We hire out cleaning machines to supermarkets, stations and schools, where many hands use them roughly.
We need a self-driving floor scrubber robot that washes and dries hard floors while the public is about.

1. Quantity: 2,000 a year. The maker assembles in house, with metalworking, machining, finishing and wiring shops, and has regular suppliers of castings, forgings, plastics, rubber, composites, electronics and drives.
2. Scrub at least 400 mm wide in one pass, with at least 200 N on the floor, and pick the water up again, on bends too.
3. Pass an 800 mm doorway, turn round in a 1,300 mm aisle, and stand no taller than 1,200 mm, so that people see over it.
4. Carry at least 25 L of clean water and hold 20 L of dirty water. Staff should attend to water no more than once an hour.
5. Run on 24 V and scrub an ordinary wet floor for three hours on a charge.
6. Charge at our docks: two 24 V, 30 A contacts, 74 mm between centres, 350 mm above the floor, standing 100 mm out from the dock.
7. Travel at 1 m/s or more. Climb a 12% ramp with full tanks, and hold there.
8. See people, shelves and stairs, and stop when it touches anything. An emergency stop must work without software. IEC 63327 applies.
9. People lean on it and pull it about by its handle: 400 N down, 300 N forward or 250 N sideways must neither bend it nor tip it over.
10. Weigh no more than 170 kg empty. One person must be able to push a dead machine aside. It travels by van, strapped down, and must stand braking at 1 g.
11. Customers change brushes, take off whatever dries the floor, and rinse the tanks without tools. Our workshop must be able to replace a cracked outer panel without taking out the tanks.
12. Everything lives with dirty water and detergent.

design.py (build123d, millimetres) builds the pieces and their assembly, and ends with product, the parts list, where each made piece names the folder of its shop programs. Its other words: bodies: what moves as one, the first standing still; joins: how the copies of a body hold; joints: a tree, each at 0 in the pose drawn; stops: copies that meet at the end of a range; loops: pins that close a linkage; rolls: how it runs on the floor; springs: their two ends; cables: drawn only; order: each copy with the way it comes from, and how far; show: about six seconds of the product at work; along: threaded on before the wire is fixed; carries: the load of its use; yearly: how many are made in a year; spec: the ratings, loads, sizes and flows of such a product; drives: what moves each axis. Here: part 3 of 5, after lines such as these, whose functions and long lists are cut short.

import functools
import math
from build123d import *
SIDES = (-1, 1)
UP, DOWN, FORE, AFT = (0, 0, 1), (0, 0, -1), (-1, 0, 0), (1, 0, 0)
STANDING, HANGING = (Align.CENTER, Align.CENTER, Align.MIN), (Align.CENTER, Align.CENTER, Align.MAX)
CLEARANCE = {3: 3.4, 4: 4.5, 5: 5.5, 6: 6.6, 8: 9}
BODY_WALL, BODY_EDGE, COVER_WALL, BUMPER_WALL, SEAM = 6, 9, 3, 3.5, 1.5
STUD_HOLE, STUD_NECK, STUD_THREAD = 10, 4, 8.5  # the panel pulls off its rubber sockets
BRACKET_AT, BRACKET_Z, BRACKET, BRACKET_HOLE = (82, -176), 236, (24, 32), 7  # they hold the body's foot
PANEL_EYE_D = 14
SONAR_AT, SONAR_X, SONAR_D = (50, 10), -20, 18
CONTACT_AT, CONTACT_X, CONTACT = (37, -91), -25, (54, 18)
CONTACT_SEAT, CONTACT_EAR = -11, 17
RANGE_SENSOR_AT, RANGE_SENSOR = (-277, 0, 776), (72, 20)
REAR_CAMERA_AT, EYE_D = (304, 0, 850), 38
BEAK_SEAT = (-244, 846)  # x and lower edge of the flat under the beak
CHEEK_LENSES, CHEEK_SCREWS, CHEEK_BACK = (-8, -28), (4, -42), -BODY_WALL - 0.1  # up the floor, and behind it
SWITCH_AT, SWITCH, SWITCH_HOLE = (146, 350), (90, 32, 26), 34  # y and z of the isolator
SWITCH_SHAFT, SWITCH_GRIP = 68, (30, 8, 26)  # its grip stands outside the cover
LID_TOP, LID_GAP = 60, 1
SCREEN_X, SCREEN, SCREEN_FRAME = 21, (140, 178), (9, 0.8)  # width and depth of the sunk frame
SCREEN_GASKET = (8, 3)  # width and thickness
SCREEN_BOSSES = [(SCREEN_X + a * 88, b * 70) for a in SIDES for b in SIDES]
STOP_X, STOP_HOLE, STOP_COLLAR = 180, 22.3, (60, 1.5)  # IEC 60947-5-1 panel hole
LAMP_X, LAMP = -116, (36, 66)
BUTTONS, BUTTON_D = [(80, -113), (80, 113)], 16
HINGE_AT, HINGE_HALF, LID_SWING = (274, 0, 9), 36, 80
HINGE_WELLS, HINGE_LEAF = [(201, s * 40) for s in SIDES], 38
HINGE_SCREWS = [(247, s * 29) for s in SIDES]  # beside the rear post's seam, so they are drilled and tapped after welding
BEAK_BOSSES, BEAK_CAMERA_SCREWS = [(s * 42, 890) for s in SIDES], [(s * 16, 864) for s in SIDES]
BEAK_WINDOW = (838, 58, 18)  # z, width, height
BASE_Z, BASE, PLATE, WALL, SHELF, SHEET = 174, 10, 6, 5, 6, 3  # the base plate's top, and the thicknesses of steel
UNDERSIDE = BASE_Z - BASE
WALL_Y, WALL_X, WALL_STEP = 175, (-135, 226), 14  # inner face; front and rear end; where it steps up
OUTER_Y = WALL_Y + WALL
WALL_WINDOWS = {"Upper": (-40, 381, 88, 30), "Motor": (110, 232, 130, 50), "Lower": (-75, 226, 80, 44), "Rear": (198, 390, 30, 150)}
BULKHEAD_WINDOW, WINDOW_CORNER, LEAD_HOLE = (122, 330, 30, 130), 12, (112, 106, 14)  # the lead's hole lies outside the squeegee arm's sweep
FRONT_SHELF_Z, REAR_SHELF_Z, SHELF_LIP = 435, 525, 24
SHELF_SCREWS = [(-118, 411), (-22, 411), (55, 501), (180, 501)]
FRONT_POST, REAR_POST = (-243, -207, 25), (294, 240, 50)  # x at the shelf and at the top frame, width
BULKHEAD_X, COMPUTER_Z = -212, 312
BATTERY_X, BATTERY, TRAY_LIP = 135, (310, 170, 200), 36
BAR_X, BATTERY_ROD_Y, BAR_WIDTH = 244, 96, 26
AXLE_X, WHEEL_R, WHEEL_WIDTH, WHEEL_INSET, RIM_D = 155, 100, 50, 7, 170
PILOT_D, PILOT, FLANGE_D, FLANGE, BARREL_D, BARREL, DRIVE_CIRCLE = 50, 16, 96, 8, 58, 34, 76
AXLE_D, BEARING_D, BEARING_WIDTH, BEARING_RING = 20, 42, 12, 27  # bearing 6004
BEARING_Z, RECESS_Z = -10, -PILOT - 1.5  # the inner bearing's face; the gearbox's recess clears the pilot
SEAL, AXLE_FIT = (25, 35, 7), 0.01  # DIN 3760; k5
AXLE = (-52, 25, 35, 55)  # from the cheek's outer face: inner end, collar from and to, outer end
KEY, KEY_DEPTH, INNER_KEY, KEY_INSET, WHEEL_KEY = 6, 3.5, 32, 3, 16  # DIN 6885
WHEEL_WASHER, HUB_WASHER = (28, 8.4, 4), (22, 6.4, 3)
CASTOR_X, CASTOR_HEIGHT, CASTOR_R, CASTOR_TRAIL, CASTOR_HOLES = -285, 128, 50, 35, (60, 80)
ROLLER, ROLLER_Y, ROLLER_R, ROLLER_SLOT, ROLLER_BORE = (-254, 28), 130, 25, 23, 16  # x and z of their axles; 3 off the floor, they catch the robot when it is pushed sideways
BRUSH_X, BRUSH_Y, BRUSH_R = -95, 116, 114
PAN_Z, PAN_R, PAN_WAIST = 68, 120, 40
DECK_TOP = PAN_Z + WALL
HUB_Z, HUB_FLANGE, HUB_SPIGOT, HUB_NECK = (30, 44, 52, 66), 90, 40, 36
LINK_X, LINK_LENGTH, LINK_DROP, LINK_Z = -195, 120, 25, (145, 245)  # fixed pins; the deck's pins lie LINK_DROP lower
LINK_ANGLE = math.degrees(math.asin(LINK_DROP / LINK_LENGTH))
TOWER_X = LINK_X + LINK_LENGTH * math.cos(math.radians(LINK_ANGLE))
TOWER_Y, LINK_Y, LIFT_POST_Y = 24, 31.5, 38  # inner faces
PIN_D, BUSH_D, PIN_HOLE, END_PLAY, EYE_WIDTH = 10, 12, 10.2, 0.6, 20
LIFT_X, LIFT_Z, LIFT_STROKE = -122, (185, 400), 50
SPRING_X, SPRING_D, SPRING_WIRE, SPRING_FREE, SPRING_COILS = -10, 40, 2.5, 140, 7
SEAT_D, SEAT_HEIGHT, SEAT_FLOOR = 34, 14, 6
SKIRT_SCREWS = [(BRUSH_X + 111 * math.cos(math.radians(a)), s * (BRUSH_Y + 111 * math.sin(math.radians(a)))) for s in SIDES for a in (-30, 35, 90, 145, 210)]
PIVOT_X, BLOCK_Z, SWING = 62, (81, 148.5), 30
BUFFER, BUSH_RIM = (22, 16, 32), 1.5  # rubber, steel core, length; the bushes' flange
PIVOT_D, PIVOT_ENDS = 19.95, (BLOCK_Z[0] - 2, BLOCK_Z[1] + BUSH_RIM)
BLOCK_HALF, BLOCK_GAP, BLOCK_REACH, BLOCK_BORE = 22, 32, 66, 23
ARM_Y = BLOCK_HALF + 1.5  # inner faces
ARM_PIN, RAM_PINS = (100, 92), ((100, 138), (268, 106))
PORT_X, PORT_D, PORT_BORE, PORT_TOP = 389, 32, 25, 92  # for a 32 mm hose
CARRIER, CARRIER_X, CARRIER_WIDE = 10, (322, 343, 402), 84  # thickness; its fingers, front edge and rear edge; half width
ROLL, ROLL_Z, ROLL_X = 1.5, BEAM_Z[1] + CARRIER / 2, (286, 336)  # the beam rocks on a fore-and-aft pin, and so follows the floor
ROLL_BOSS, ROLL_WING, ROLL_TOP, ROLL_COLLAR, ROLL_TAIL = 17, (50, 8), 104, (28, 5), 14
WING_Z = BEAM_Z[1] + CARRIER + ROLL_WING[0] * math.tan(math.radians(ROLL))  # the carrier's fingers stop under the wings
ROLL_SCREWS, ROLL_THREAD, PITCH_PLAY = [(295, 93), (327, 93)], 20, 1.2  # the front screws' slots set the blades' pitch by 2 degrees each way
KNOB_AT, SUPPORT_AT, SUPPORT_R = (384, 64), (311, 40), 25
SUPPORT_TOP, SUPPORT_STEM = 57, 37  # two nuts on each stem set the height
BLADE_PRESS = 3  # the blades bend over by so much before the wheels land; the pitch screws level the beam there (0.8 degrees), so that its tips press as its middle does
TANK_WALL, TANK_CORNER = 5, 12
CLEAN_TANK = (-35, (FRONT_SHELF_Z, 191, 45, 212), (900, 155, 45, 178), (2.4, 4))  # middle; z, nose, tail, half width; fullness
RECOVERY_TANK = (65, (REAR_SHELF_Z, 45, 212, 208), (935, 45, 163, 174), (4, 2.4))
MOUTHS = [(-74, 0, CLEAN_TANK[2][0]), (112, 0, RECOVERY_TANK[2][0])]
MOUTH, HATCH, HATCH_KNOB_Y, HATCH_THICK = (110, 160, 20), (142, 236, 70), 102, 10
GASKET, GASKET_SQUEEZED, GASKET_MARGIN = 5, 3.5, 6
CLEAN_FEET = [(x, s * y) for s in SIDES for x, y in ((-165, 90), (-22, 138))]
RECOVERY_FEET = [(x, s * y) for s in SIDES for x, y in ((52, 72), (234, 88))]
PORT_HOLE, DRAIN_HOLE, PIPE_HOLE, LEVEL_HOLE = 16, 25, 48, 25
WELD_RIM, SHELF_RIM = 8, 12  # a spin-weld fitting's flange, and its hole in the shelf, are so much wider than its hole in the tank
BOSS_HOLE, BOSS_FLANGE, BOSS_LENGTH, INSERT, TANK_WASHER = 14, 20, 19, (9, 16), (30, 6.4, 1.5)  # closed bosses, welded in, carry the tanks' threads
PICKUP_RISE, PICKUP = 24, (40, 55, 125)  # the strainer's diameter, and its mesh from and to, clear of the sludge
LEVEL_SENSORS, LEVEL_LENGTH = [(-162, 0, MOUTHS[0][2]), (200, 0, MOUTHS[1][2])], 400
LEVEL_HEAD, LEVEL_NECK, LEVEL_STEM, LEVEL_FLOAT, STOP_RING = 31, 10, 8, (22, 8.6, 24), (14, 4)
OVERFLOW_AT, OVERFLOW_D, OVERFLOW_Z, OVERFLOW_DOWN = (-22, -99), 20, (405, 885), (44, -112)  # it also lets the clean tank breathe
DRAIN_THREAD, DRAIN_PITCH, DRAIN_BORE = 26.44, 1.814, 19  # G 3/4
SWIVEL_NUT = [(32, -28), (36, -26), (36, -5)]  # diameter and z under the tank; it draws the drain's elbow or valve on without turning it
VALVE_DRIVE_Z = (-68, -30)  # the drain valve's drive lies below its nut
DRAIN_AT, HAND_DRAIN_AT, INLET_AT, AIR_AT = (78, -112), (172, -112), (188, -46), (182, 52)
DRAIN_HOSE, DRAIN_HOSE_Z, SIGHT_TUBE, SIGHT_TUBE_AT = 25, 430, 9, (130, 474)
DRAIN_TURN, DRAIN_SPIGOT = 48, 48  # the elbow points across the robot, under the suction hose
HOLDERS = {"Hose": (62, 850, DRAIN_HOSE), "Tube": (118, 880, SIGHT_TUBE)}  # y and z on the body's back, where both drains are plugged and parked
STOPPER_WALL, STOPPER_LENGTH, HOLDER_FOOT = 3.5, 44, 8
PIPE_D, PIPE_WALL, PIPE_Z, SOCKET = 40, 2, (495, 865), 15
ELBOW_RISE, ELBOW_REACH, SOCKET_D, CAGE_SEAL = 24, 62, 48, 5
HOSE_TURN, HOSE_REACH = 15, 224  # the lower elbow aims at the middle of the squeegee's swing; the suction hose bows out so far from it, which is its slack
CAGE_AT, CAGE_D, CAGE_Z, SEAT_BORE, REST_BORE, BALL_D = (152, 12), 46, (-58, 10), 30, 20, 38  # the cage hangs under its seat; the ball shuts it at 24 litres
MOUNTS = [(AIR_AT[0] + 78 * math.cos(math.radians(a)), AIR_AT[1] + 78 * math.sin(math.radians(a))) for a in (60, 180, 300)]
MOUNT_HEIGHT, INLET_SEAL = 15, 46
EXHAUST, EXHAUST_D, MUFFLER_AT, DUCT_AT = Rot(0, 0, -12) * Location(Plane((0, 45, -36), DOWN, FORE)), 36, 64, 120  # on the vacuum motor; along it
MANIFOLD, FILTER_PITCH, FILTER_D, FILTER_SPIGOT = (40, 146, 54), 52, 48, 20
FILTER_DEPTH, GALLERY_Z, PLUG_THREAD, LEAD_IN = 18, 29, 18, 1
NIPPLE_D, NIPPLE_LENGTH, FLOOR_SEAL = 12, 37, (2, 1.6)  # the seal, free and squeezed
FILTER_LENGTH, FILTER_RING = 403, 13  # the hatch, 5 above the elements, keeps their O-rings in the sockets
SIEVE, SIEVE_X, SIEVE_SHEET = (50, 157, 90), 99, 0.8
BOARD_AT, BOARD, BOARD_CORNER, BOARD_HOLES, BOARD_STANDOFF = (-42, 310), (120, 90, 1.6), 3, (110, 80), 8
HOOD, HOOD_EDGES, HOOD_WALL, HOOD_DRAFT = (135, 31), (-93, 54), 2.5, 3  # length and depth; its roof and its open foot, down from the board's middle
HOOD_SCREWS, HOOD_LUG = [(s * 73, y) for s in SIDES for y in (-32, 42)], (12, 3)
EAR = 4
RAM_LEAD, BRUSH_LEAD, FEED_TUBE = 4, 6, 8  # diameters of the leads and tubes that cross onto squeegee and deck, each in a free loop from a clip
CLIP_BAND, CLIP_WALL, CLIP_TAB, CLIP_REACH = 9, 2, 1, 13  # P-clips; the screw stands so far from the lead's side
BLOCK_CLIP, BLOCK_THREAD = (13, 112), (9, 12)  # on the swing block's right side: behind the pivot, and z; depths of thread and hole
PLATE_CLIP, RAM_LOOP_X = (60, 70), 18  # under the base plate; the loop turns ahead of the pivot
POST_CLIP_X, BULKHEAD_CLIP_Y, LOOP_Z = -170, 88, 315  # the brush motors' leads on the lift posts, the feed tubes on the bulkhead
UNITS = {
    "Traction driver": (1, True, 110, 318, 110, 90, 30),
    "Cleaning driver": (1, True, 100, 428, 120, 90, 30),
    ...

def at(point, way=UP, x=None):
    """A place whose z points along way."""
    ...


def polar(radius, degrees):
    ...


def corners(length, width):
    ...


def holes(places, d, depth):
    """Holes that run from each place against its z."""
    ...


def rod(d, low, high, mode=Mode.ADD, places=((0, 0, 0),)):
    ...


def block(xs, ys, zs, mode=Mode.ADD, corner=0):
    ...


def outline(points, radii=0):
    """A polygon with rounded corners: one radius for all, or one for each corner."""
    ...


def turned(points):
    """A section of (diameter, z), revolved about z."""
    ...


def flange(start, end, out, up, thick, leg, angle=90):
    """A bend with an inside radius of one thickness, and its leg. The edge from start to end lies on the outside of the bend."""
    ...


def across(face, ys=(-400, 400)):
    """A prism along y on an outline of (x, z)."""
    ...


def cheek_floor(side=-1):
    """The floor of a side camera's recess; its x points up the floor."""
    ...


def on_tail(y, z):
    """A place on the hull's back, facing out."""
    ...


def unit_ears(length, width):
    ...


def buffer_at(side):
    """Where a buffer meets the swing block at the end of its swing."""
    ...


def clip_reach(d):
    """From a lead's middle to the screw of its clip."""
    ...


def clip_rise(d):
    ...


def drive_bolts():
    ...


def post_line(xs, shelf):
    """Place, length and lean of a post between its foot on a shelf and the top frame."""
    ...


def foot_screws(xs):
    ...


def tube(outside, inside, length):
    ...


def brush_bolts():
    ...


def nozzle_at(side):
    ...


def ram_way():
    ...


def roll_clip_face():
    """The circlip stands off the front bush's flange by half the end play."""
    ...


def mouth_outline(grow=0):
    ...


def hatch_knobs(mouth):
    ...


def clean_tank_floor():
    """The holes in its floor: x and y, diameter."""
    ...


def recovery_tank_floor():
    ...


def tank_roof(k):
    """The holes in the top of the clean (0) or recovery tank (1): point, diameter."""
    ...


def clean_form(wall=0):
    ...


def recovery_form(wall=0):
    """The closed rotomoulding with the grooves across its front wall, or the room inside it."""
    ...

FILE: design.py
def tank(form, sizes, mouth, floor, roof):
    with BuildPart() as part:
        add(form())
        add(form(TANK_WALL), mode=Mode.SUBTRACT)
        add(Solid.extrude(Pos(*mouth) * mouth_outline(), (0, 0, -TANK_WALL - 1)), mode=Mode.SUBTRACT)
        drilled = [((*p, sizes[1][0]), d) for p, d in floor] + [((x, y, z - TANK_WALL), d) for (x, y, z), d in roof]
        add([Pos(*p) * Solid.make_cylinder(d / 2, TANK_WALL) for p, d in drilled], mode=Mode.SUBTRACT)
    return part.part


def make_clean_tank():
    return tank(clean_form, CLEAN_TANK, MOUTHS[0], clean_tank_floor(), tank_roof(0))


def make_recovery_tank():
    return tank(recovery_form, RECOVERY_TANK, MOUTHS[1], recovery_tank_floor(), tank_roof(1))


def hatch(thick, hole, opening):
    with BuildPart() as part:
        with BuildSketch():
            RectangleRounded(*HATCH)
            if opening:
                add(mouth_outline(GASKET_MARGIN), mode=Mode.SUBTRACT)
        extrude(amount=thick)
        holes([(0, s * HATCH_KNOB_Y, thick) for s in SIDES], hole, thick)
    return part.part


def make_tank_hatch():
    return hatch(HATCH_THICK, CLEARANCE[6], False)


def make_hatch_gasket():
    return hatch(GASKET, BOSS_FLANGE + 1, True)


def make_sieve():
    """It hangs by two lips in the recovery tank's mouth; z = 0 is their underside."""
    length, width, depth = SIEVE
    t, x, y = SIEVE_SHEET, length / 2 - 2 * SIEVE_SHEET, width / 2 - 2 * SIEVE_SHEET
    with BuildPart() as sieve:
        with BuildSketch(Plane.XY.offset(-depth)):
            Rectangle(2 * x, 2 * y)
            with GridLocations(20, 6, 2, 23):
                SlotOverall(16, 2, mode=Mode.SUBTRACT)
        extrude(amount=t)
        for side, height in ((-1, 60), (1, 22)):
            add(flange((side * x, 1 - y, -depth), (side * x, y - 1, -depth), (side, 0, 0), UP, t, height))
        for side in SIDES:
            add(flange((1 - x, side * y, -depth), (x - 1, side * y, -depth), (0, side, 0), UP, t, depth - 3 * t))
            add(flange((1 - x, side * (y + t), -t), (x - 1, side * (y + t), -t), UP, (0, side, 0), t, 6))
        with BuildSketch(Plane.XZ), Locations((0, 40 - depth)), GridLocations(6, 0, 7, 1):
            SlotOverall(50, 2, rotation=90)
        extrude(amount=width, both=True, mode=Mode.SUBTRACT)
    return sieve.part


def make_standpipe():
    return tube(PIPE_D, PIPE_D - 2 * PIPE_WALL, PIPE_Z[1] - PIPE_Z[0])


def make_overflow_pipe():
    return tube(OVERFLOW_D, OVERFLOW_D - 2 * PIPE_WALL, OVERFLOW_Z[1] - OVERFLOW_Z[0])


def make_filter_manifold():
    """Recovered water enters from below and rises into three push-in filter elements."""
    length, width, height = MANIFOLD
    with BuildPart() as manifold:
        block((-length / 2, length / 2), (-width / 2, width / 2), (0, height), corner=6)
        sockets = [(0, k * FILTER_PITCH, height) for k in (-1, 0, 1)]
        holes(sockets, FILTER_SPIGOT, FILTER_DEPTH)
        with Locations(*sockets):
            Cone(FILTER_SPIGOT / 2, FILTER_SPIGOT / 2 + LEAD_IN, LEAD_IN, align=HANGING, mode=Mode.SUBTRACT)
        holes(sockets[::2], 8, height - GALLERY_Z + 3)
        holes([at((0, 0, 0), DOWN)], NIPPLE_D, height - FILTER_DEPTH)
        ends = [at((0, s * width / 2, GALLERY_Z), (0, s, 0)) for s in SIDES]
        holes(ends, 6.8, width / 2)
        holes(ends, 8, PLUG_THREAD)
    return manifold.part


def make_control_board():
    with BuildPart() as board:
        with BuildSketch():
            RectangleRounded(*BOARD[:2], BOARD_CORNER)
        extrude(amount=BOARD[2])
        holes([(*p, BOARD[2]) for p in corners(*BOARD_HOLES)], 3.2, BOARD[2])
    return board.part


def hood_form(wall=0):
    (length, depth), (roof, foot) = HOOD, HOOD_EDGES
    with BuildPart() as form:
        with BuildSketch(), Locations((0, (roof + foot + 20) / 2)):
            RectangleRounded(length - 2 * wall, foot + 20 - roof - 2 * wall, 6 - wall)
        extrude(amount=depth - wall, taper=HOOD_DRAFT)
        fillet(form.faces().sort_by(Axis.Z)[-1].edges(), 4.5 - wall)
    return form.part


def make_board_hood():
    """It covers the control board and the window above it, and is open only downward."""
    width, thick = HOOD_LUG
    with BuildPart() as hood:
        add(hood_form())
        with BuildSketch(), Locations(*((0, y) for _, y in HOOD_SCREWS[:2])):
            SlotCenterToCenter(2 * HOOD_SCREWS[-1][0], width)
        extrude(amount=thick)
        add(hood_form(HOOD_WALL), mode=Mode.SUBTRACT)
        split(bisect_by=Plane.XZ.offset(-HOOD_EDGES[1]), keep=Keep.TOP)
        holes([(*p, thick) for p in HOOD_SCREWS], CLEARANCE[4], thick)
    return hood.part


def make_screen_gasket():
    with BuildPart() as gasket:
        with BuildSketch():
            RectangleRounded(SCREEN[0] + 2 * SCREEN_GASKET[0], SCREEN[1] + 2 * SCREEN_GASKET[0], 6)
            RectangleRounded(*SCREEN, 3, mode=Mode.SUBTRACT)
        extrude(amount=SCREEN_GASKET[1])
    return gasket.part


# ---------------------------------------------------------------- standard and bought parts
CAP_HEADS, BUTTON_HEADS = {3: 5.5, 4: 7, 5: 8.5, 6: 10, 8: 13}, {3: 5.7, 4: 7.6, 5: 9.5, 6: 10.5, 8: 14}
NUTS = {6: (10, 7), 8: (13, 9.2)}  # across flats, height
CAP, BUTTON, TAPPING = "ISO4762", "ISO7380", "TAPPING"
SCREWS = {
    "Drive screw, thread lock": (CAP, 8, 30), "Wheel screw, thread lock": (BUTTON, 8, 20), "Castor screw": (BUTTON, 8, 20), "Roller screw": (CAP, 8, 50),
    "Brush motor screw, thread lock": (CAP, 6, 16), "Hub screw, thread lock": (BUTTON, 6, 16), "Skirt screw, thread lock": (BUTTON, 4, 8),
    "Upper seat screw, thread lock": (CAP, 5, 12), "Lower seat screw, thread lock": (CAP, 5, 12), "Pivot screw, thread lock": (BUTTON, 8, 16), "Buffer screw, thread lock": (CAP, 8, 40), "Strap screw": (BUTTON, 4, 10),
    "Roll screw, thread lock": (BUTTON, 8, 20), "Clip screw, thread lock": (BUTTON, 4, 8),
    "Unit screw, thread lock": (CAP, 4, 8), "Computer screw, thread lock": (CAP, 4, 8), "Lidar screw": (CAP, 4, 8), "Board screw": (BUTTON, 3, 6), "Hood screw, nylon patch": (BUTTON, 4, 8),
    "Shelf screw, thread lock": (BUTTON, 6, 12), "Foot screw, thread lock": (CAP, 6, 12), "Tank screw, thread lock": (BUTTON, 6, 12), "Vacuum screw, thread lock": (CAP, 5, 10),
    "Bumper screw": (BUTTON, 5, 12), "Side cover screw": (BUTTON, 5, 12), "Rear cover screw": (BUTTON, 5, 12), "Body screw, thread lock": (BUTTON, 5, 12),
    "Handle screw, thread lock": (CAP, 8, 30), "Hinge screw, thread lock": (BUTTON, 5, 16), "Leaf screw": (BUTTON, 5, 12), "Beak camera screw": (BUTTON, 4, 12), "Cheek camera screw": (BUTTON, 3, 12),
    "Beak screw": (TAPPING, 4.2, 19), "Screen screw": (TAPPING, 4.2, 13), "Bracket screw": (TAPPING, 4.2, 16), "Contact screw": (TAPPING, 4.2, 13), "Holder screw": (TAPPING, 4.2, 13),
}


def hexagon(flats, low, high, mode=Mode.ADD):
    with BuildPart() as prism:
        with BuildSketch(Plane.XY.offset(low)):
            RegularPolygon(flats / 2, 6, major_radius=False)
        extrude(amount=high - low)
    add(prism.part, mode=mode)


def cap_screw(d, length):
    with BuildPart() as screw:
        add(turned([(0, -length), (0.8 * d, -length), (d, 0.1 * d - length), (d, 0), (CAP_HEADS[d], 0), (CAP_HEADS[d], 0.9 * d), (CAP_HEADS[d] - 0.2 * d, d), (0, d)]))
        hexagon(0.8 * d, 0.45 * d, d, Mode.SUBTRACT)
    return screw.part


def button_screw(d, length):
    head = BUTTON_HEADS[d]
    with BuildPart() as screw:
        add(turned([(0, -length), (0.8 * d, -length), (d, 0.1 * d - length), (d, 0), (head, 0), (head, 0.08 * d), (0.8 * head, 0.35 * d), (0.45 * head, 0.55 * d), (0, 0.55 * d)]))
        hexagon(0.6 * d, 0.2 * d, d, Mode.SUBTRACT)
    return screw.part


def tapping_screw(d, length):
    with BuildPart() as screw:
        add(turned([(0, -length), (0.8, -length), (d, 3.4 - length), (d, 0), (8, 0), (8, 2), (5.2, 3.5), (0, 3.5)]))
        block((-2, 2), (-0.5, 0.5), (1.6, 4), Mode.SUBTRACT)
        block((-0.5, 0.5), (-2, 2), (1.6, 4), Mode.SUBTRACT)
    return screw.part


def screw(name):
    kind, d, length = SCREWS[name]
    return {CAP: cap_screw, BUTTON: button_screw, TAPPING: tapping_screw}[kind](d, length)


def set_screw(d, length):
    with BuildPart() as screw:
        add(turned([(0, -length), (0.85 * d, -length), (d, 0.075 * d - length), (d, 0), (0, 0)]))
        hexagon(d / 2, -0.4 * d, 0, Mode.SUBTRACT)
    return screw.part


def threaded_rod(d, length):
    return turned([(0, -length), (0.8 * d, -length), (d, 0.1 * d - length), (d, 0), (0, 0)])


def lock_nut(d):
    flats, height = NUTS[d]
    with BuildPart() as nut:
        hexagon(flats, 0, 0.75 * height)
        rod(flats - 1, 0, height)
        rod(d, 0, height, Mode.SUBTRACT)
    return nut.part


def thin_nut(d):
    with BuildPart() as nut:
        hexagon(NUTS[d][0], 0, d / 2)
        rod(d, 0, d / 2, Mode.SUBTRACT)
    return nut.part


def e_clip():
    with BuildPart() as clip:
        add(tube(16, 8, 1))
        block((0, 9), (-3.4, 3.4), (0, 1), Mode.SUBTRACT)
    return clip.part


def circlip(groove, thick, edge):
    """It hangs below z = 0; its eyes are left out"""
    with BuildPart() as ring:
        add(Pos(0, 0, -thick) * tube(max(groove, edge), min(groove, edge), thick))
        block((0, max(groove, edge)), (-1.5, 1.5), (-thick, 0), Mode.SUBTRACT)
    return ring.part


def clevis_pin(half):
    """Its head bears on z = 0; the clip's groove begins beyond the fork."""
    d, grip = PIN_D - 0.05, 2 * half + END_PLAY
    return turned([(0, 3), (15, 3), (15, 0), (d, 0), (d, -grip), (8, -grip), (8, -grip - 1.05), (d, -grip - 1.05), (d, -grip - 3), (d - 2, -grip - 4), (0, -grip - 4)])


def flanged_bush(bore, outside, length, rim, thick):
    """The flange stands on z = 0 and the sleeve hangs below it, oversize for its hole."""
    return turned([(bore + 0.04, thick), (rim, thick), (rim, 0), (outside + 0.06, 0), (outside + 0.06, thick - length), (bore + 0.04, thick - length)])


def spacer(d, length, flats, stud):
    """Hexagon spacer with a stud below z = 0 and a tapped top."""
    with BuildPart() as part:
        hexagon(flats, 0, length)
        rod(d, -stud, 0)
        holes([(0, 0, length)], d, min(length - 1, 12))
    return part.part


def rubber_mount(d, height, thread, stud, socket):
    with BuildPart() as mount:
        rod(d, 0, height)
        rod(thread, -stud, 0)
        holes([(0, 0, height)], thread, socket)
    return mount.part


def edging(length, width, thick=WALL):
    """Rubber on the rim of a window that cables pass; its inner lip is left out"""
    with BuildPart() as rim:
        for grow, low, high, mode in ((0.2, -thick, 0, Mode.ADD), (3, 0, 1.5, Mode.ADD), (-1.5, -thick, 1.5, Mode.SUBTRACT)):
            block((-length / 2 - grow, length / 2 + grow), (-width / 2 - grow, width / 2 + grow), (low, high), mode, WINDOW_CORNER + grow)
    return rim.part


def make_lead_grommet():
    d = LEAD_HOLE[2] + 0.8
    return turned([(8, 2), (d + 5, 2), (d + 5, 0), (d, 0), (d, -BASE), (d - 2, -BASE - 1), (8, -BASE - 1)])


def lead_clip(d):
    """A P-clip round a lead that runs along x; its band and rubber lining are drawn as one"""
    half, ring = CLIP_BAND / 2, [at((0, 0, clip_rise(d)), AFT)]
    with BuildPart() as clip:
        block((-half, half), (0, clip_reach(d) + half), (0, CLIP_TAB))
        rod(d + 2 * CLIP_WALL, -half, half, places=ring)
        rod(d, -half, half, Mode.SUBTRACT, ring)
        holes([(0, clip_reach(d), CLIP_TAB)], CLEARANCE[4], CLIP_TAB)
    return clip.part


def make_panel_stud():
    """Its thread goes into the panel above z = 0; its ball snaps behind the socket."""
    return turned([(0, STUD_THREAD), (2, STUD_THREAD), (4.2, STUD_THREAD - 1.5), (4.2, 0), (STUD_NECK, 0), (STUD_NECK, -8), (5.4, -9), (5.4, -10.5), (3, -13), (0, -13)])


def make_stud_socket():
    d = STUD_HOLE + 0.8
    return turned([(STUD_NECK - 0.2, 0), (d, 0), (d, -BODY_WALL), (d + 4, -BODY_WALL), (d + 4, -8), (STUD_NECK - 0.2, -8)])


def star_knob(stud):
    with BuildPart() as knob:
        rod(14, 0, 10)
        rod(32, 10, 20)
        holes([(*polar(18, 360 * k / 7), 20) for k in range(7)], 10, 10)
        rod(6, -stud, 0)
    return knob.part


def tank_boss(flange):
    """Spun into the wall at z = 0, from the side of its flange; its inner end is closed."""
    d, length = INSERT
    return turned([(0, flange - BOSS_LENGTH), (BOSS_HOLE - 1, flange - BOSS_LENGTH), (BOSS_HOLE, flange + 2 - BOSS_LENGTH), (BOSS_HOLE, 0), (BOSS_FLANGE, 0), (BOSS_FLANGE, flange), (d, flange), (d, flange - length), (0, flange - length)])


def boss_insert():
    with BuildPart() as insert:
        rod(INSERT[0], -INSERT[1], 0)
        holes([(0, 0, 0)], 6, INSERT[1] - 2)
    return insert.part


def cased_unit(length, width, height, fins=0):
    """A case on a foot with ears."""
    with BuildPart() as unit:
        block((-length / 2 - 13, length / 2 + 13), (-width / 2, width / 2), (0, EAR), corner=4)
        block((-length / 2, length / 2), (-width / 2, width / 2), (0, height), corner=4)
        if fins:
            with Locations((0, 0, height)), GridLocations(length / (fins + 1), 0, fins, 1):
                Box(length / (fins + 1) - 3, width, 6, align=HANGING, mode=Mode.SUBTRACT)
        holes([(*p, EAR) for p in unit_ears(length, width)], CLEARANCE[4], EAR)
    return unit.part


def pump(length, width, height):
    """A diaphragm head with two barbs on a round motor."""
    with BuildPart() as unit:
        block((-length / 2 - 13, length / 2 + 13), (-width / 2, width / 2), (0, EAR), corner=4)
        block((-length / 2, -length / 2 + 36), (-width / 2, width / 2), (0, height), corner=4)
        rod(height - 4, 30 - length / 2, length / 2, places=[at((0, 0, height / 2 - 1), AFT)])
        rod(9, -width / 2 - 8, width / 2 + 8, places=[at((18 - length / 2, 0, height / 2), (0, 1, 0))])
        holes([(*p, EAR) for p in unit_ears(length, width)], CLEARANCE[4], EAR)
    return unit.part


def wall_unit(name, fins=0):
    return (pump if "pump" in name else functools.partial(cased_unit, fins=fins))(*UNITS[name][4:])


def make_main_switch():
    top, (length, width, height) = SWITCH[2], SWITCH_GRIP
    with BuildPart() as unit:
        add(cased_unit(*SWITCH))
        rod(24, top, SWITCH_SHAFT)
        block((-length / 2, length / 2), (-width / 2, width / 2), (SWITCH_SHAFT, SWITCH_SHAFT + height), corner=3)
    return unit.part

def make_battery():
    length, width, height = BATTERY
    with BuildPart() as battery:
        block((-length / 2, length / 2), (-width / 2, width / 2), (0, height), corner=8)
        x = BAR_X - BATTERY_X
        block((x - BAR_WIDTH / 2 - 0.5, x + BAR_WIDTH / 2 + 0.5), (-width, width), (height - WALL, height), Mode.SUBTRACT)  # for the hold-down bar
        block((length / 2, length / 2 + 16), (25, 65), (height - 44, height - 6))  # keyed plug
    return battery.part


def make_lidar():
    with BuildPart() as lidar:
        block((-25, 25), (-40, 40), (0, EAR), corner=5)
        block((-25, 25), (-25, 25), (0, 22), corner=5)
        add(turned([(0, 22), (46, 22), (42, 44), (46, 44), (46, 50), (0, 50)]))
        holes([(0, s * 33, EAR) for s in SIDES], CLEARANCE[4], EAR)
    return lidar.part


def make_vacuum_motor():
    """z = 0 is the top of its ears; the inlet takes the air pipe."""
    top = PIPE_Z[0] + SOCKET - (REAR_SHELF_Z - SHELF - MOUNT_HEIGHT)
    ears = [(x - AIR_AT[0], y - AIR_AT[1], 0) for x, y in MOUNTS]
    with BuildPart() as unit:
        add(turned([(0, -118), (70, -118), (84, -108), (84, -66), (124, -62), (132, -54), (132, 0), (INLET_SEAL + 6, 0), (INLET_SEAL + 6, top), (INLET_SEAL, top), (INLET_SEAL, top - SOCKET), (34, top - SOCKET), (34, -40), (0, -40)]))
        rod(28, -4, 0, places=ears)
        holes(ears, CLEARANCE[5], 4)
        rod(EXHAUST_D, 0, MUFFLER_AT + 16, places=[EXHAUST])
        rod(EXHAUST_D - 6, 0, MUFFLER_AT + 16, Mode.SUBTRACT, [EXHAUST])
    return unit.part


def make_muffler():
    """Its spigot, along x, takes the hose that leads the damp air down to the floor."""
    d, outlet = EXHAUST_D, [at((0, 0, DUCT_AT - MUFFLER_AT), AFT)]
    with BuildPart() as muffler:
        add(turned([(d, 0), (d + 4, 0), (d + 4, 14), (50, 20), (50, 76), (44, 82), (0, 82), (0, 78), (d - 4, 78), (d - 4, 16), (d, 16)]))
        rod(d, 20, 45, places=outlet)
        rod(d - 5, 0, 45, Mode.SUBTRACT, outlet)
    return muffler.part


def hose_clip(d):
    with BuildPart() as clip:
        add(tube(d + 1.4, d, 9))
        block((d / 2 + 0.3, d / 2 + 9), (-10, 10), (0, 9), corner=2)
    return clip.part


def pipe_flange(pipe, hole):
    """Spun into a tank's floor from below, at z = 0; the pipe is welded into it."""
    return turned([(pipe, 10), (hole - 1, 10), (hole, 8), (hole, 0), (hole + WELD_RIM, 0), (hole + WELD_RIM, -5), (hole, -5), (hole, -8), (pipe, -8)])


def make_pipe_elbow():
    """Its socket faces down from z = 0, the pipe's end; it turns toward +x."""
    bore, outlet = PIPE_D - 2 * PIPE_WALL, [at((0, 0, ELBOW_RISE), AFT)]
    with BuildPart() as elbow:
        add(turned([(PIPE_D, -SOCKET), (SOCKET_D, -SOCKET), (SOCKET_D, 44), (PIPE_D, 48), (0, 48), (0, 0), (PIPE_D, 0)]))
        rod(PORT_D, 0, ELBOW_REACH, places=outlet)
        rod(bore, 0, 43, Mode.SUBTRACT)
        rod(PORT_D - 6, 0, ELBOW_REACH, Mode.SUBTRACT, outlet)
    return elbow.part


def ball_heights():
    """The ball's centre over the air pipe's end: at rest in the cage, and floated up into its seat."""
    sunk = lambda bore: math.sqrt(BALL_D**2 - bore**2) / 2
    return CAGE_Z[0] + 3 + sunk(REST_BORE), CAGE_Z[1] - sunk(SEAT_BORE)


def make_float_cage():
    """A return bend that is pushed onto the air pipe's end at z = 0; the cage hangs under the seat at its other end, along x."""
    reach, (low, seat), bore, outside = math.dist(AIR_AT, CAGE_AT), CAGE_Z, PIPE_D - 2 * PIPE_WALL, INLET_SEAL + 6
    cage = [(reach, 0, 0)]
    with BuildPart() as unit:
        with BuildSketch(Plane.XY.offset(seat)), Locations((reach / 2, 0)):
            SlotCenterToCenter(reach, outside)
        extrude(amount=38)
        fillet(unit.edges().group_by(Axis.Z)[-1], 6)
        rod(outside, -SOCKET, seat)
        rod(CAGE_D, low, seat, places=cage)
        with BuildSketch(Plane.XY.offset(seat + 3)), Locations((reach / 2, 0)):
            SlotCenterToCenter(reach, bore + 6)
        extrude(amount=31, mode=Mode.SUBTRACT)
        rod(PIPE_D + 0.4, -SOCKET, 0, Mode.SUBTRACT)
        rod(INLET_SEAL, -2 * CAGE_SEAL, -CAGE_SEAL, Mode.SUBTRACT)
        rod(bore, 0, seat + 3, Mode.SUBTRACT)
        for d, start, end in ((REST_BORE, low, low + 3), (BALL_D + 2, low + 3, seat), (SEAT_BORE, seat, seat + 3)):
            rod(d, start, end, Mode.SUBTRACT, cage)
        with Locations((reach, 0, (low + seat) / 2 + 1)), PolarLocations(CAGE_D / 2 - 2, 8, 22.5):
            Box(6, 10, seat - low - 10, mode=Mode.SUBTRACT)
    return unit.part


def make_float_ball():
    return Solid.make_sphere(BALL_D / 2)


def tank_connector(hole, barb, bore, rise=TANK_WALL):
    """Spun into a tank's floor from below, at z = 0."""
    return turned([(bore, rise), (hole - 1, rise), (hole, rise - 1), (hole, 0), (hole + WELD_RIM, 0), (hole + WELD_RIM, -5), (barb, -5), (barb, -22), (bore, -22)])


def make_pickup_strainer():
    d, low, high = PICKUP
    neck, foot = PORT_HOLE + 6, TANK_WALL + 2
    with BuildPart() as strainer:
        add(turned([(PORT_HOLE, foot), (neck, foot), (neck, low - 6), (d, low), (d, high), (0, high), (0, high - 2), (d - 3, high - 2), (d - 3, low + 1), (12, low - 6), (12, PICKUP_RISE), (PORT_HOLE, PICKUP_RISE)]))
        with Locations((0, 0, (low + high) / 2)), PolarLocations(d / 2, 12):
            Box(6, 3, high - low - 12, mode=Mode.SUBTRACT)
    return strainer.part


def make_drain_elbow():
    """It screws onto its connector, from the tank's underside at z = 0, and turns toward +x."""
    level = DRAIN_HOSE_Z - REAR_SHELF_Z
    outlet = [at((0, 0, level), AFT)]
    with BuildPart() as elbow:
        add(turned([(0, level - 16), (26, level - 16), (32, level - 12), *SWIVEL_NUT, (0, -5)]))
        rod(DRAIN_HOSE, 0, DRAIN_SPIGOT, places=outlet)
        rod(DRAIN_THREAD, -23, -5, Mode.SUBTRACT)
        rod(DRAIN_BORE, level - DRAIN_BORE / 2 - 1, -23, Mode.SUBTRACT)
        rod(DRAIN_BORE - 1, 0, DRAIN_SPIGOT, Mode.SUBTRACT, outlet)
    return elbow.part


def holder_reach(name):
    """From the body to the middle of a parked hose."""
    return HOLDER_FOOT + HOLDERS[name][2] / 2 + STOPPER_WALL


def hose_holder(name):
    """A sprung fork; it stands on z = 0, and the hose lies along x."""
    d, middle = HOLDERS[name][2] + 2 * STOPPER_WALL, holder_reach(name)
    axis = [at((0, 0, middle), AFT)]
    with BuildPart() as holder:
        rod(d + 4, -8, 8, places=axis)
        block((-8, 8), (-7, 7), (0, HOLDER_FOOT + 1))
        rod(d, -8, 8, Mode.SUBTRACT, axis)
        block((-8, 8), (-d / 2 + 0.7, d / 2 - 0.7), (middle, middle + d), Mode.SUBTRACT)
        holes([(0, 0, middle)], 9, middle - 4)
        holes([(0, 0, 4)], CLEARANCE[4], 4)
    return holder.part


def hose_stopper(name, vent=0):
    """The hose's end cuff, with its screw cap on top."""
    bore, half = HOLDERS[name][2], STOPPER_LENGTH / 2
    d = bore + 2 * STOPPER_WALL
    # a vent is covered by a membrane that passes air and holds water back; the membrane is left out
    return turned([(bore, -half), (d, -half), (d, 8), (d + 6, 8), (d + 6, half - 2), (d + 2, half), (vent, half), (vent, 0), (bore, 0)])


def make_filling_port():
    """A hose coupling with a check valve; z points out of the rear cover."""
    return turned([(6, -28), (9, -28), (9, -12), (PORT_HOLE, -12), (PORT_HOLE, 0), (PORT_HOLE + 10, 0), (PORT_HOLE + 10, 3), (PORT_HOLE + 4, 5), (14, 5), (6, -2)])


def make_brake_release():
    """Pulled and turned a quarter, it holds both brakes off; z points out of the rear cover."""
    return turned([(0, -44), (14, -44), (14, -12), (PORT_HOLE, -12), (PORT_HOLE, 0), (PORT_HOLE + 10, 0), (PORT_HOLE + 10, 3), (10, 4), (10, 20), (34, 24), (34, 31), (28, 35), (0, 35)])


def make_level_sensor():
    """It hangs along z from its head; the ring at its end keeps the float on."""
    end, neck = LEVEL_LENGTH, LEVEL_HOLE - 5
    return turned([(0, end), (STOP_RING[0], end), (STOP_RING[0], end - STOP_RING[1]), (LEVEL_STEM, end - STOP_RING[1]), (LEVEL_STEM, LEVEL_NECK + 1), (neck, LEVEL_NECK + 1), (neck, -2), (LEVEL_HEAD, -2), (LEVEL_HEAD, -14), (0, -14)])


def make_level_seal():
    d, neck = LEVEL_HOLE + 0.7, LEVEL_HOLE - 5
    return turned([(neck, LEVEL_NECK), (d - 2, LEVEL_NECK), (d, LEVEL_NECK - 2), (d, 0), (LEVEL_HEAD, 0), (LEVEL_HEAD, -2), (neck, -2)])


def make_drain_valve():
    with BuildPart() as valve:
        add(turned([(0, -70), (32, -70), *SWIVEL_NUT, (0, -5)]))
        block((-62, -10), (-18, 18), VALVE_DRIVE_Z, corner=4)
        rod(DRAIN_THREAD, -23, -5, Mode.SUBTRACT)
        rod(DRAIN_BORE, -70, -23, Mode.SUBTRACT)
    return valve.part


def make_manifold_nipple():
    """It screws up into the manifold and draws it onto its seal on the tank's floor."""
    with BuildPart() as nipple:
        hexagon(19, -8, 0)
        rod(NIPPLE_D, 0, NIPPLE_LENGTH)
        rod(10, -26, -8)
        rod(7, -26, NIPPLE_LENGTH, Mode.SUBTRACT)
    return nipple.part


def make_filter_seal():
    return Solid.make_torus(FILTER_SPIGOT / 2 - 1, 1.25, Plane.XY.offset(-FILTER_RING))


def make_filter_element():
    spigot, root, low, high, top = FILTER_SPIGOT - 0.2, FILTER_SPIGOT - 4, -FILTER_RING - 1.7, 1.7 - FILTER_RING, FILTER_LENGTH
    return turned([(12, 1 - FILTER_DEPTH), (spigot, 1 - FILTER_DEPTH), (spigot, low), (root, low), (root, high), (spigot, high), (spigot, 0), (FILTER_D, 0), (FILTER_D, 8), (FILTER_D - 3, 8), (FILTER_D - 3, 330), (FILTER_D, 330), (FILTER_D, 338),
                   (14, 338), (14, top - 12), (24, top - 8), (24, top), (0, top), (0, 330), (24, 330), (24, 4), (12, 4)])


def make_hose_cuff():
    return turned([(PORT_D - 2.4, 0), (PORT_D + 8, 0), (PORT_D + 8, 36), (PORT_D + 2, 42), (PORT_BORE, 42), (PORT_BORE, 24), (PORT_D - 3.6, 24)])


def make_nozzle():
    with BuildPart() as nozzle:
        add(turned([(0, -WALL), (5, -WALL), (5, 0), (6.5, 0), (6.5, 18), (0, 18)]))
        hexagon(9, 0, 4)
        rod(2.5, -WALL, 18, Mode.SUBTRACT)
    return nozzle.part


def make_colour_camera():
    return turned([(0, -11), (12, -11), (12, -12), (16, -12), (16, -16), (26, -16), (26, -24), (0, -24)])


def make_camera_bezel():
    """A dished rubber ring that grips in its hole."""
    d = EYE_D + 1.2
    return turned([(16, -12), (EYE_D - 4, 0), (d, 0), (d, -14), (d - 4, -16), (16, -16)])


def make_sonar():
    return turned([(0, 3.5), (10, 3.5), (10, 5), (14, 5), (14, -12), (0, -12)])


def make_sonar_ring():
    d = SONAR_D + 0.7
    return turned([(14, 5), (d - 2, 5), (d, 3), (d, -9), (d - 2, -10), (14, -10)])


def make_dock_contact():
    """Its face follows the nose; z points out of the panel."""
    seat = CONTACT_X - CONTACT_SEAT
    with BuildPart() as contact:
        with BuildSketch(Plane.XY.offset(seat)):
            RectangleRounded(CONTACT[0] - 0.6, CONTACT[1] - 0.6, 5)
        extrude(amount=26)
        split(bisect_by=Plane((0, 0, 0), z_dir=(0.19, 0, 1)), keep=Keep.BOTTOM)
        block((-8, 8), (-CONTACT_EAR - 6, CONTACT_EAR + 6), (seat - 3, seat), corner=4)
        holes([(0, s * CONTACT_EAR, seat) for s in SIDES], CLEARANCE[4], 3)
    return contact.part


def make_range_sensor():
    with BuildPart() as sensor:
        block((2 - RANGE_SENSOR[0] / 2, RANGE_SENSOR[0] / 2 - 2), (2 - RANGE_SENSOR[1] / 2, RANGE_SENSOR[1] / 2 - 2), (-16, 0), corner=4)
        holes([(x, 0, 0) for x in (-20, 0, 20)], 9, 1)
    return sensor.part


def make_range_seal():
    with BuildPart() as seal:
        with BuildSketch():
            RectangleRounded(RANGE_SENSOR[0] + 0.8, RANGE_SENSOR[1] + 0.8, 6.4)
            RectangleRounded(RANGE_SENSOR[0] - 4, RANGE_SENSOR[1] - 4, 4, mode=Mode.SUBTRACT)
        extrude(amount=-14)
    return seal.part


def make_beak_camera():
    """A depth camera that looks down at the floor, on its own foot."""
    z, width, _ = BEAK_WINDOW
    with BuildPart() as camera:
        add(across(outline([(-295, z + 8), (-281, z - 9), (-269, z + 1), (-283, z + 18)], 2), (4 - width / 2, width / 2 - 4)))
        add(across(outline([(-280, z + 12), (-273, z + 5), (-264, 857), (BEAK_SEAT[0], 857), (BEAK_SEAT[0], 871), (-268, 871)]), (-23, 23)))
        holes([at((BEAK_SEAT[0], *p), AFT) for p in BEAK_CAMERA_SCREWS], 4, 10)
    return camera.part


def make_cheek_camera():
    """In the coordinates of its recess's floor."""
    back = CHEEK_BACK - 1.5
    with BuildPart() as camera:
        block((CHEEK_SCREWS[1] - 6, CHEEK_SCREWS[0] + 5), (-10, 10), (back - 10, back), corner=4)
        rod(7, back, CHEEK_BACK, places=[(x, 0, 0) for x in CHEEK_SCREWS])
        rod(12.6, back, -0.5, places=[(x, 0, 0) for x in CHEEK_LENSES])
        holes([(x, 0, CHEEK_BACK) for x in CHEEK_SCREWS], 3, 7)
    return camera.part


def make_panel_camera():
    return turned([(0, -0.5), (10, -0.5), (10, -COVER_WALL - 2), (24, -COVER_WALL - 2), (24, -14), (0, -14)])


def make_panel_camera_seal():
    d = PANEL_EYE_D + 0.6
    return turned([(10, 0), (d - 1, 0), (d, -0.5), (d, -COVER_WALL), (24, -COVER_WALL), (24, -COVER_WALL - 2), (10, -COVER_WALL - 2)])


def make_touchscreen():
    """z = 0 is the underside of the lid's top."""
    with BuildPart() as screen:
        block((-SCREEN[0] / 2 - 9, SCREEN[0] / 2 + 9), (-SCREEN[1] / 2 - 9, SCREEN[1] / 2 + 9), (-18, -2), corner=5)
        ears = [(x - SCREEN_X, y, -12) for x, y in SCREEN_BOSSES]
        rod(22, -3, 0, places=ears)
        holes(ears, CLEARANCE[4], 3)
    return screen.part


def make_stop_button():
    with BuildPart() as button:
        add(turned([(0, -42), (22, -42), (22, STOP_COLLAR[1]), (32, STOP_COLLAR[1]), (32, 12), (26, 12), (26, 17), (40, 17), (40, 30), (0, 30)]))
        fillet(button.edges().group_by(Axis.Z)[-1], 8)
    return button.part


def panel_nut(d):
    with BuildPart() as nut:
        hexagon(d + 5, 0, 4)
        rod(d, 0, 4, Mode.SUBTRACT)
    return nut.part


def make_status_lamp():
    """It stands loose in its window, and is glued by its rim."""
    x, y = (size / 2 - 0.4 for size in LAMP)
    with BuildPart() as lamp:
        block((-x, x), (-y, y), (-10, 1), corner=12)
        block((-LAMP[0] / 2 - 2, LAMP[0] / 2 + 2), (-LAMP[1] / 2 - 2, LAMP[1] / 2 + 2), (0, 1.5), corner=14)
    return lamp.part


def make_push_button():
    return turned([(0, 1), (12, 1), (12, 2), (BUTTON_D + 2, 2), (BUTTON_D + 3, 0), (BUTTON_D, 0), (BUTTON_D, -22), (0, -22)])


def hinge_arm():
    """The moving leaf seen from the side, in the lid's coordinates."""
    x, _, z = HINGE_AT
    return [(x, z + 2), (x - 22, z + 2), (x - 52, HINGE_LEAF), (HINGE_WELLS[0][0], HINGE_LEAF), (HINGE_WELLS[0][0], HINGE_LEAF - 5), (x - 54, HINGE_LEAF - 5), (x - 25, z - 3), (x, z - 3)]


def make_hinge_base():
    """In the lid's coordinates. The lug above the knuckle stops the lid."""
    x, _, z = HINGE_AT
    axis = [at(HINGE_AT, (0, 1, 0))]
    with BuildPart() as base:
        block((HINGE_SCREWS[0][0] - 8, x - 8), (-HINGE_HALF, HINGE_HALF), (-LID_GAP, 3 - LID_GAP))
        for side in SIDES:
            add(across(outline([(x - 14, -LID_GAP), (x + 8, -LID_GAP), (x + 13, z + 14), (x + 2, z + 14), (x - 8, z + 4)], [0, 2, 2, 2, 4]), (side * 16.1, side * HINGE_HALF)))
        rod(6, -17, 17, places=axis)
        add(Location(HINGE_AT, (0, LID_SWING, 0)) * Solid.make_box(4, 34, 5, Plane((-13, -17, 2))))
        holes([(*p, 3 - LID_GAP) for p in HINGE_SCREWS], CLEARANCE[5], 3)
    return base.part


def make_hinge_leaf():
    axis = [at(HINGE_AT, (0, 1, 0))]
    with BuildPart() as leaf:
        add(across(outline(hinge_arm()), (-16, 16)))
        block((HINGE_WELLS[0][0] - 23, HINGE_WELLS[0][0] + 19), (-48, 48), (HINGE_LEAF - 5, HINGE_LEAF))
        holes([(STOP_X, 0, HINGE_LEAF)], STOP_HOLE + 8, 5)
        rod(15, -16, 16, places=axis)
        rod(6, -16, 16, Mode.SUBTRACT, axis)
        holes([(*p, HINGE_LEAF) for p in HINGE_WELLS], 5, 5)
    return leaf.part


# ---------------------------------------------------------------- places of the copies; in a pair the left one comes first
def raised(places, z):
    return [p * Pos(0, 0, z) for p in places]


def inverted(places, z=0):
    return [p * at((0, 0, z), DOWN, AFT) for p in places]


def within(places, points):
    return [p * Pos(*q) for p in places for q in points]


def level(points, z, way=UP):
    return [at((*p[:2], z), way, AFT) for p in points]


def paired(x, y):
    return [(x, s * y) for s in SIDES]


def sideways(points, y, way=1):
    """At both sides on points of (x, z), facing out (1) or in (-1)."""
    return [at((x, s * y, z), (0, way * s, 0), AFT) for s in SIDES for x, z in points]


def upright(inner):
    """A pair of plates that are drawn in x and z."""
    return [at((0, s * inner + PLATE * (s > 0), 0), (0, -1, 0), AFT) for s in SIDES]


POST_EYES, DECK_EYES = [(LINK_X, z) for z in LINK_Z], [(TOWER_X, z - LINK_DROP) for z in LINK_Z]
LIFT_EYES = [(LIFT_X, z) for z in LIFT_Z]
PINS = {  # points of (x, z), half the width of the fork
    "Post": (POST_EYES + LIFT_EYES[1:], LIFT_POST_Y + PLATE),
    "Link": (DECK_EYES, LINK_Y + WALL),
    "Slot": (LIFT_EYES[:1], TOWER_Y + PLATE),
    "Arm": ([ARM_PIN, RAM_PINS[1]], ARM_Y + SHEET),
    "Block": (RAM_PINS[:1], BLOCK_HALF),
}
SPACERS = {"Post": (LIFT_EYES[1:], LIFT_POST_Y), "Slot": (LIFT_EYES[:1], TOWER_Y), "Arm": (RAM_PINS[1:], ARM_Y)}  # beside the actuators' eyes
LIFT_LENGTH, RAM_LENGTH = LIFT_Z[1] - LIFT_Z[0], math.dist(*RAM_PINS)
RAM_WAY = (ram_way().X, 0, ram_way().Y)
LID_UNDER, MOUNT_Z = LID_TOP - COVER_WALL, REAR_SHELF_Z - SHELF - MOUNT_HEIGHT
HERE = Location()
DRIVES = [at((AXLE_X, s * OUTER_Y, WHEEL_R), (0, s, 0), (-s, 0, 0)) for s in SIDES]
CASTOR = Pos(CASTOR_X, 0, CASTOR_HEIGHT)
BRUSHES = level(paired(BRUSH_X, BRUSH_Y), 0)
LIFT = at((LIFT_X, 0, LIFT_Z[1]), DOWN, FORE)
RAM = at((RAM_PINS[0][0], 0, RAM_PINS[0][1]), RAM_WAY, (-RAM_WAY[2], 0, RAM_WAY[0]))
PIVOT = Pos(PIVOT_X, 0, 0)
ROLL_PIN = at((CARRIER_X[1], 0, ROLL_Z), AFT, UP)
SPRINGS = paired(SPRING_X, BRUSH_Y)
BULKHEAD = at((BULKHEAD_X, 0, 0), FORE, (0, -1, 0))
RODS, BUFFERS = paired(BAR_X, BATTERY_ROD_Y), [buffer_at(s) for s in SIDES]
VACUUM = Pos(*AIR_AT, MOUNT_Z)
EDGED = {"Upper": SIDES, "Motor": (1,), "Lower": (1,), "Rear": SIDES}  # the walls' windows that cables or hoses pass
BATTERY_TOP = BASE_Z + SHEET + BATTERY[2]
KNOBS = [p for mouth in MOUTHS for p in hatch_knobs(mouth)]
CHEEKS = [Location(cheek_floor(s)) for s in SIDES]
FLANGE_X = WALL_X[1] + 2 * WALL
POSTS = {"Front": (FRONT_POST, FRONT_SHELF_Z), "Rear": (REAR_POST, REAR_SHELF_Z)}
FEET = level(CLEAN_FEET, FRONT_SHELF_Z, DOWN) + level(RECOVERY_FEET, REAR_SHELF_Z, DOWN)
UPPER_ELBOW = at((*INLET_AT, PIPE_Z[1]), UP, FORE)
CAGE = at((*AIR_AT, PIPE_Z[1]), UP, Vector(CAGE_AT) - Vector(AIR_AT))
LOWER_ELBOW = at((*INLET_AT, PIPE_Z[0]), DOWN, (*polar(1, HOSE_TURN), 0))
PARKED = {name: on_tail(y, z) for name, (y, z, _) in HOLDERS.items()}
CLIPS = {  # the lead's diameter, and the places
    "Actuator lead clip": (RAM_LEAD, [PIVOT * at((BLOCK_CLIP[0], BLOCK_HALF, BLOCK_CLIP[1]), (0, 1, 0), FORE), at((*PLATE_CLIP, UNDERSIDE), DOWN, FORE)]),
    "Motor lead clip": (BRUSH_LEAD, [at((POST_CLIP_X, s * (LIFT_POST_Y + PLATE), LOOP_Z), (0, s, 0), (-s, 0, 0)) for s in SIDES]),
    "Feed tube clip": (FEED_TUBE, [at((BULKHEAD_X, s * BULKHEAD_CLIP_Y, LOOP_Z), AFT, (0, 1, 0)) for s in SIDES]),
}

PLACES = {
    # frame
    "Wheel cheek": DRIVES,
    "Lift post": upright(LIFT_POST_Y),
    "Bulkhead": [BULKHEAD],
    "Body bracket": [Pos(0, s * BRACKET_AT[0], 0) for s in SIDES],
    "Battery tray": [Pos(BATTERY_X, 0, BASE_Z)],
    "Castor bracket": [CASTOR],
    "Pivot post": [PIVOT],
    **{f"{name} post": [post_line(xs, z)[0]] for name, (xs, z) in POSTS.items()},
    **{f"{name} foot": [Pos(xs[0], 0, z)] for name, (xs, z) in POSTS.items()},
    "Foot screw, thread lock": [Pos(xs[0], y, z + PLATE) for xs, z in POSTS.values() for y in foot_screws(xs)],
    "Shelf screw, thread lock": sideways(SHELF_SCREWS, OUTER_Y),
    "Battery": [Pos(BATTERY_X, 0, BASE_Z + SHEET)],
    "Battery bar": [Pos(BAR_X, 0, BATTERY_TOP - WALL)],
    "Battery rod": level(RODS, BATTERY_TOP + 8.5),
    "Battery nut": level(RODS, BATTERY_TOP) + level(RODS, UNDERSIDE, DOWN),
    **{f"{name} edging": [at((x, s * OUTER_Y, z), (0, s, 0), AFT) for s in EDGED[name]] for name, (x, z, *_) in WALL_WINDOWS.items()},
    "Bulkhead edging": within([BULKHEAD], [(s * BULKHEAD_WINDOW[0], BULKHEAD_WINDOW[1], WALL) for s in SIDES]),
    "Lead grommet": level([LEAD_HOLE], BASE_Z),
    # traction
    **dict.fromkeys(("Drive motor", "Drive sleeve", "Bearing housing", "Axle", "Drive wheel", "Drive tyre"), DRIVES),
    **dict.fromkeys(("Bearing outer ring", "Bearing inner ring"), within(DRIVES, [(0, 0, BEARING_Z), (0, 0, AXLE[1] - BEARING_WIDTH)])),
    **dict.fromkeys(("Housing circlip", "Axle circlip"), raised(DRIVES, BEARING_Z)),
    "Bearing spacer": raised(DRIVES, BEARING_Z + BEARING_WIDTH),
    "Shaft seal": raised(DRIVES, BARREL - SEAL[2]),
    "Sleeve key": raised(DRIVES, AXLE[0] + KEY_INSET),
    "Wheel key": raised(DRIVES, AXLE[3] - WHEEL_KEY),
    "Wheel washer": raised(DRIVES, WHEEL_INSET + WHEEL_WIDTH),
    "Wheel screw, thread lock": raised(DRIVES, WHEEL_INSET + WHEEL_WIDTH + WHEEL_WASHER[2]),
    "Drive screw, thread lock": within(DRIVES, [(*p, FLANGE) for p in drive_bolts()]),
    "Castor plate": [CASTOR],
    "Castor fork": [CASTOR],
    "Castor wheel": [at((CASTOR_X + CASTOR_TRAIL, 0, CASTOR_R), (0, 1, 0))],
    "Castor screw": inverted(within([CASTOR], corners(*CASTOR_HOLES)), -3),
    "Castor nut": raised(within([CASTOR], corners(*CASTOR_HOLES)), WALL),
    "Roller cheek": upright(ROLLER_Y - ROLLER_SLOT / 2 - PLATE) + upright(ROLLER_Y + ROLLER_SLOT / 2),
    "Front roller": sideways([ROLLER], ROLLER_Y),
    "Roller sleeve": sideways([ROLLER], ROLLER_Y - ROLLER_SLOT / 2),
    "Roller screw": sideways([ROLLER], ROLLER_Y + ROLLER_SLOT / 2 + PLATE),
    "Roller nut": sideways([ROLLER], ROLLER_Y - ROLLER_SLOT / 2 - PLATE, -1),
    # brush deck
    "Deck tower": upright(TOWER_Y),
    "Lift link": [Location((x, 0, z), (0, LINK_ANGLE, 0)) for x, z in POST_EYES],
    "Link bush": [p for fixed, moving in zip(POST_EYES, DECK_EYES) for p in sideways([fixed], LINK_Y + WALL) + sideways([moving], LINK_Y, -1)],
    **{f"{name} pin": [at((x, -half, z), (0, -1, 0), AFT) for x, z in points] for name, (points, half) in PINS.items()},
    **{f"{name} clip": [at((x, half + END_PLAY, z), (0, 1, 0), UP) for x, z in points] for name, (points, half) in PINS.items()},
    **{f"{name} spacer": sideways(points, EYE_WIDTH / 2 + END_PLAY / 3) for name, (points, _) in SPACERS.items()},
    "Lift actuator": [LIFT],
    "Lift actuator rod": [LIFT],
    "Deck spring": level(SPRINGS, DECK_TOP),
    "Spring seat": level(SPRINGS, DECK_TOP) + level(SPRINGS, UNDERSIDE, DOWN),
    "Lower seat screw, thread lock": level(SPRINGS, DECK_TOP + SEAT_FLOOR),
    "Upper seat screw, thread lock": level(SPRINGS, UNDERSIDE - SEAT_FLOOR, DOWN),
    "Skirt screw, thread lock": level(SKIRT_SCREWS, DECK_TOP + 3),
    "Nozzle": level([nozzle_at(s) for s in SIDES], DECK_TOP),
    **dict.fromkeys(("Brush motor", "Brush shaft", "Brush hub", "Disc brush"), BRUSHES),
    "Brush motor screw, thread lock": inverted(within(BRUSHES, brush_bolts()), PAN_Z),
    "Hub key": raised(BRUSHES, 38),
    "Hub washer": inverted(BRUSHES, HUB_Z[0]),
    "Hub screw, thread lock": inverted(BRUSHES, HUB_Z[0] - HUB_WASHER[2]),
    # squeegee
    "Swing block": [PIVOT],
    "Swing bush": raised([PIVOT], BLOCK_Z[1]) + inverted([PIVOT], BLOCK_Z[0]),
    "Pivot washer": inverted([PIVOT], PIVOT_ENDS[0]),
    "Pivot screw, thread lock": inverted([PIVOT], PIVOT_ENDS[0] - 2),
    **dict.fromkeys(("Swing buffer", "Buffer core"), level(BUFFERS, UNDERSIDE, DOWN)),
    "Buffer screw, thread lock": level(BUFFERS, UNDERSIDE - BUFFER[2], DOWN),
    "Arm bush": sideways([ARM_PIN], ARM_Y, -1),
    "Squeegee actuator": [RAM],
    "Squeegee actuator rod": [RAM],
    "Roll screw, thread lock": sideways(ROLL_SCREWS, ARM_Y + SHEET),
    "Roll bush": [at((x, 0, ROLL_Z), way) for x, way in zip(ROLL_X, (FORE, AFT))],
    "Roll pin": [ROLL_PIN],
    "Roll circlip": raised([ROLL_PIN], roll_clip_face()),
    "Support fork": level(paired(*SUPPORT_AT), SUPPORT_TOP),
    "Setting nut": level(paired(*SUPPORT_AT), WING_Z, DOWN),
    "Support nut": level(paired(*SUPPORT_AT), WING_Z + ROLL_WING[1]),
    "Support wheel": [at((*p, SUPPORT_R + BLADE_PRESS), (0, 1, 0)) for p in paired(*SUPPORT_AT)],
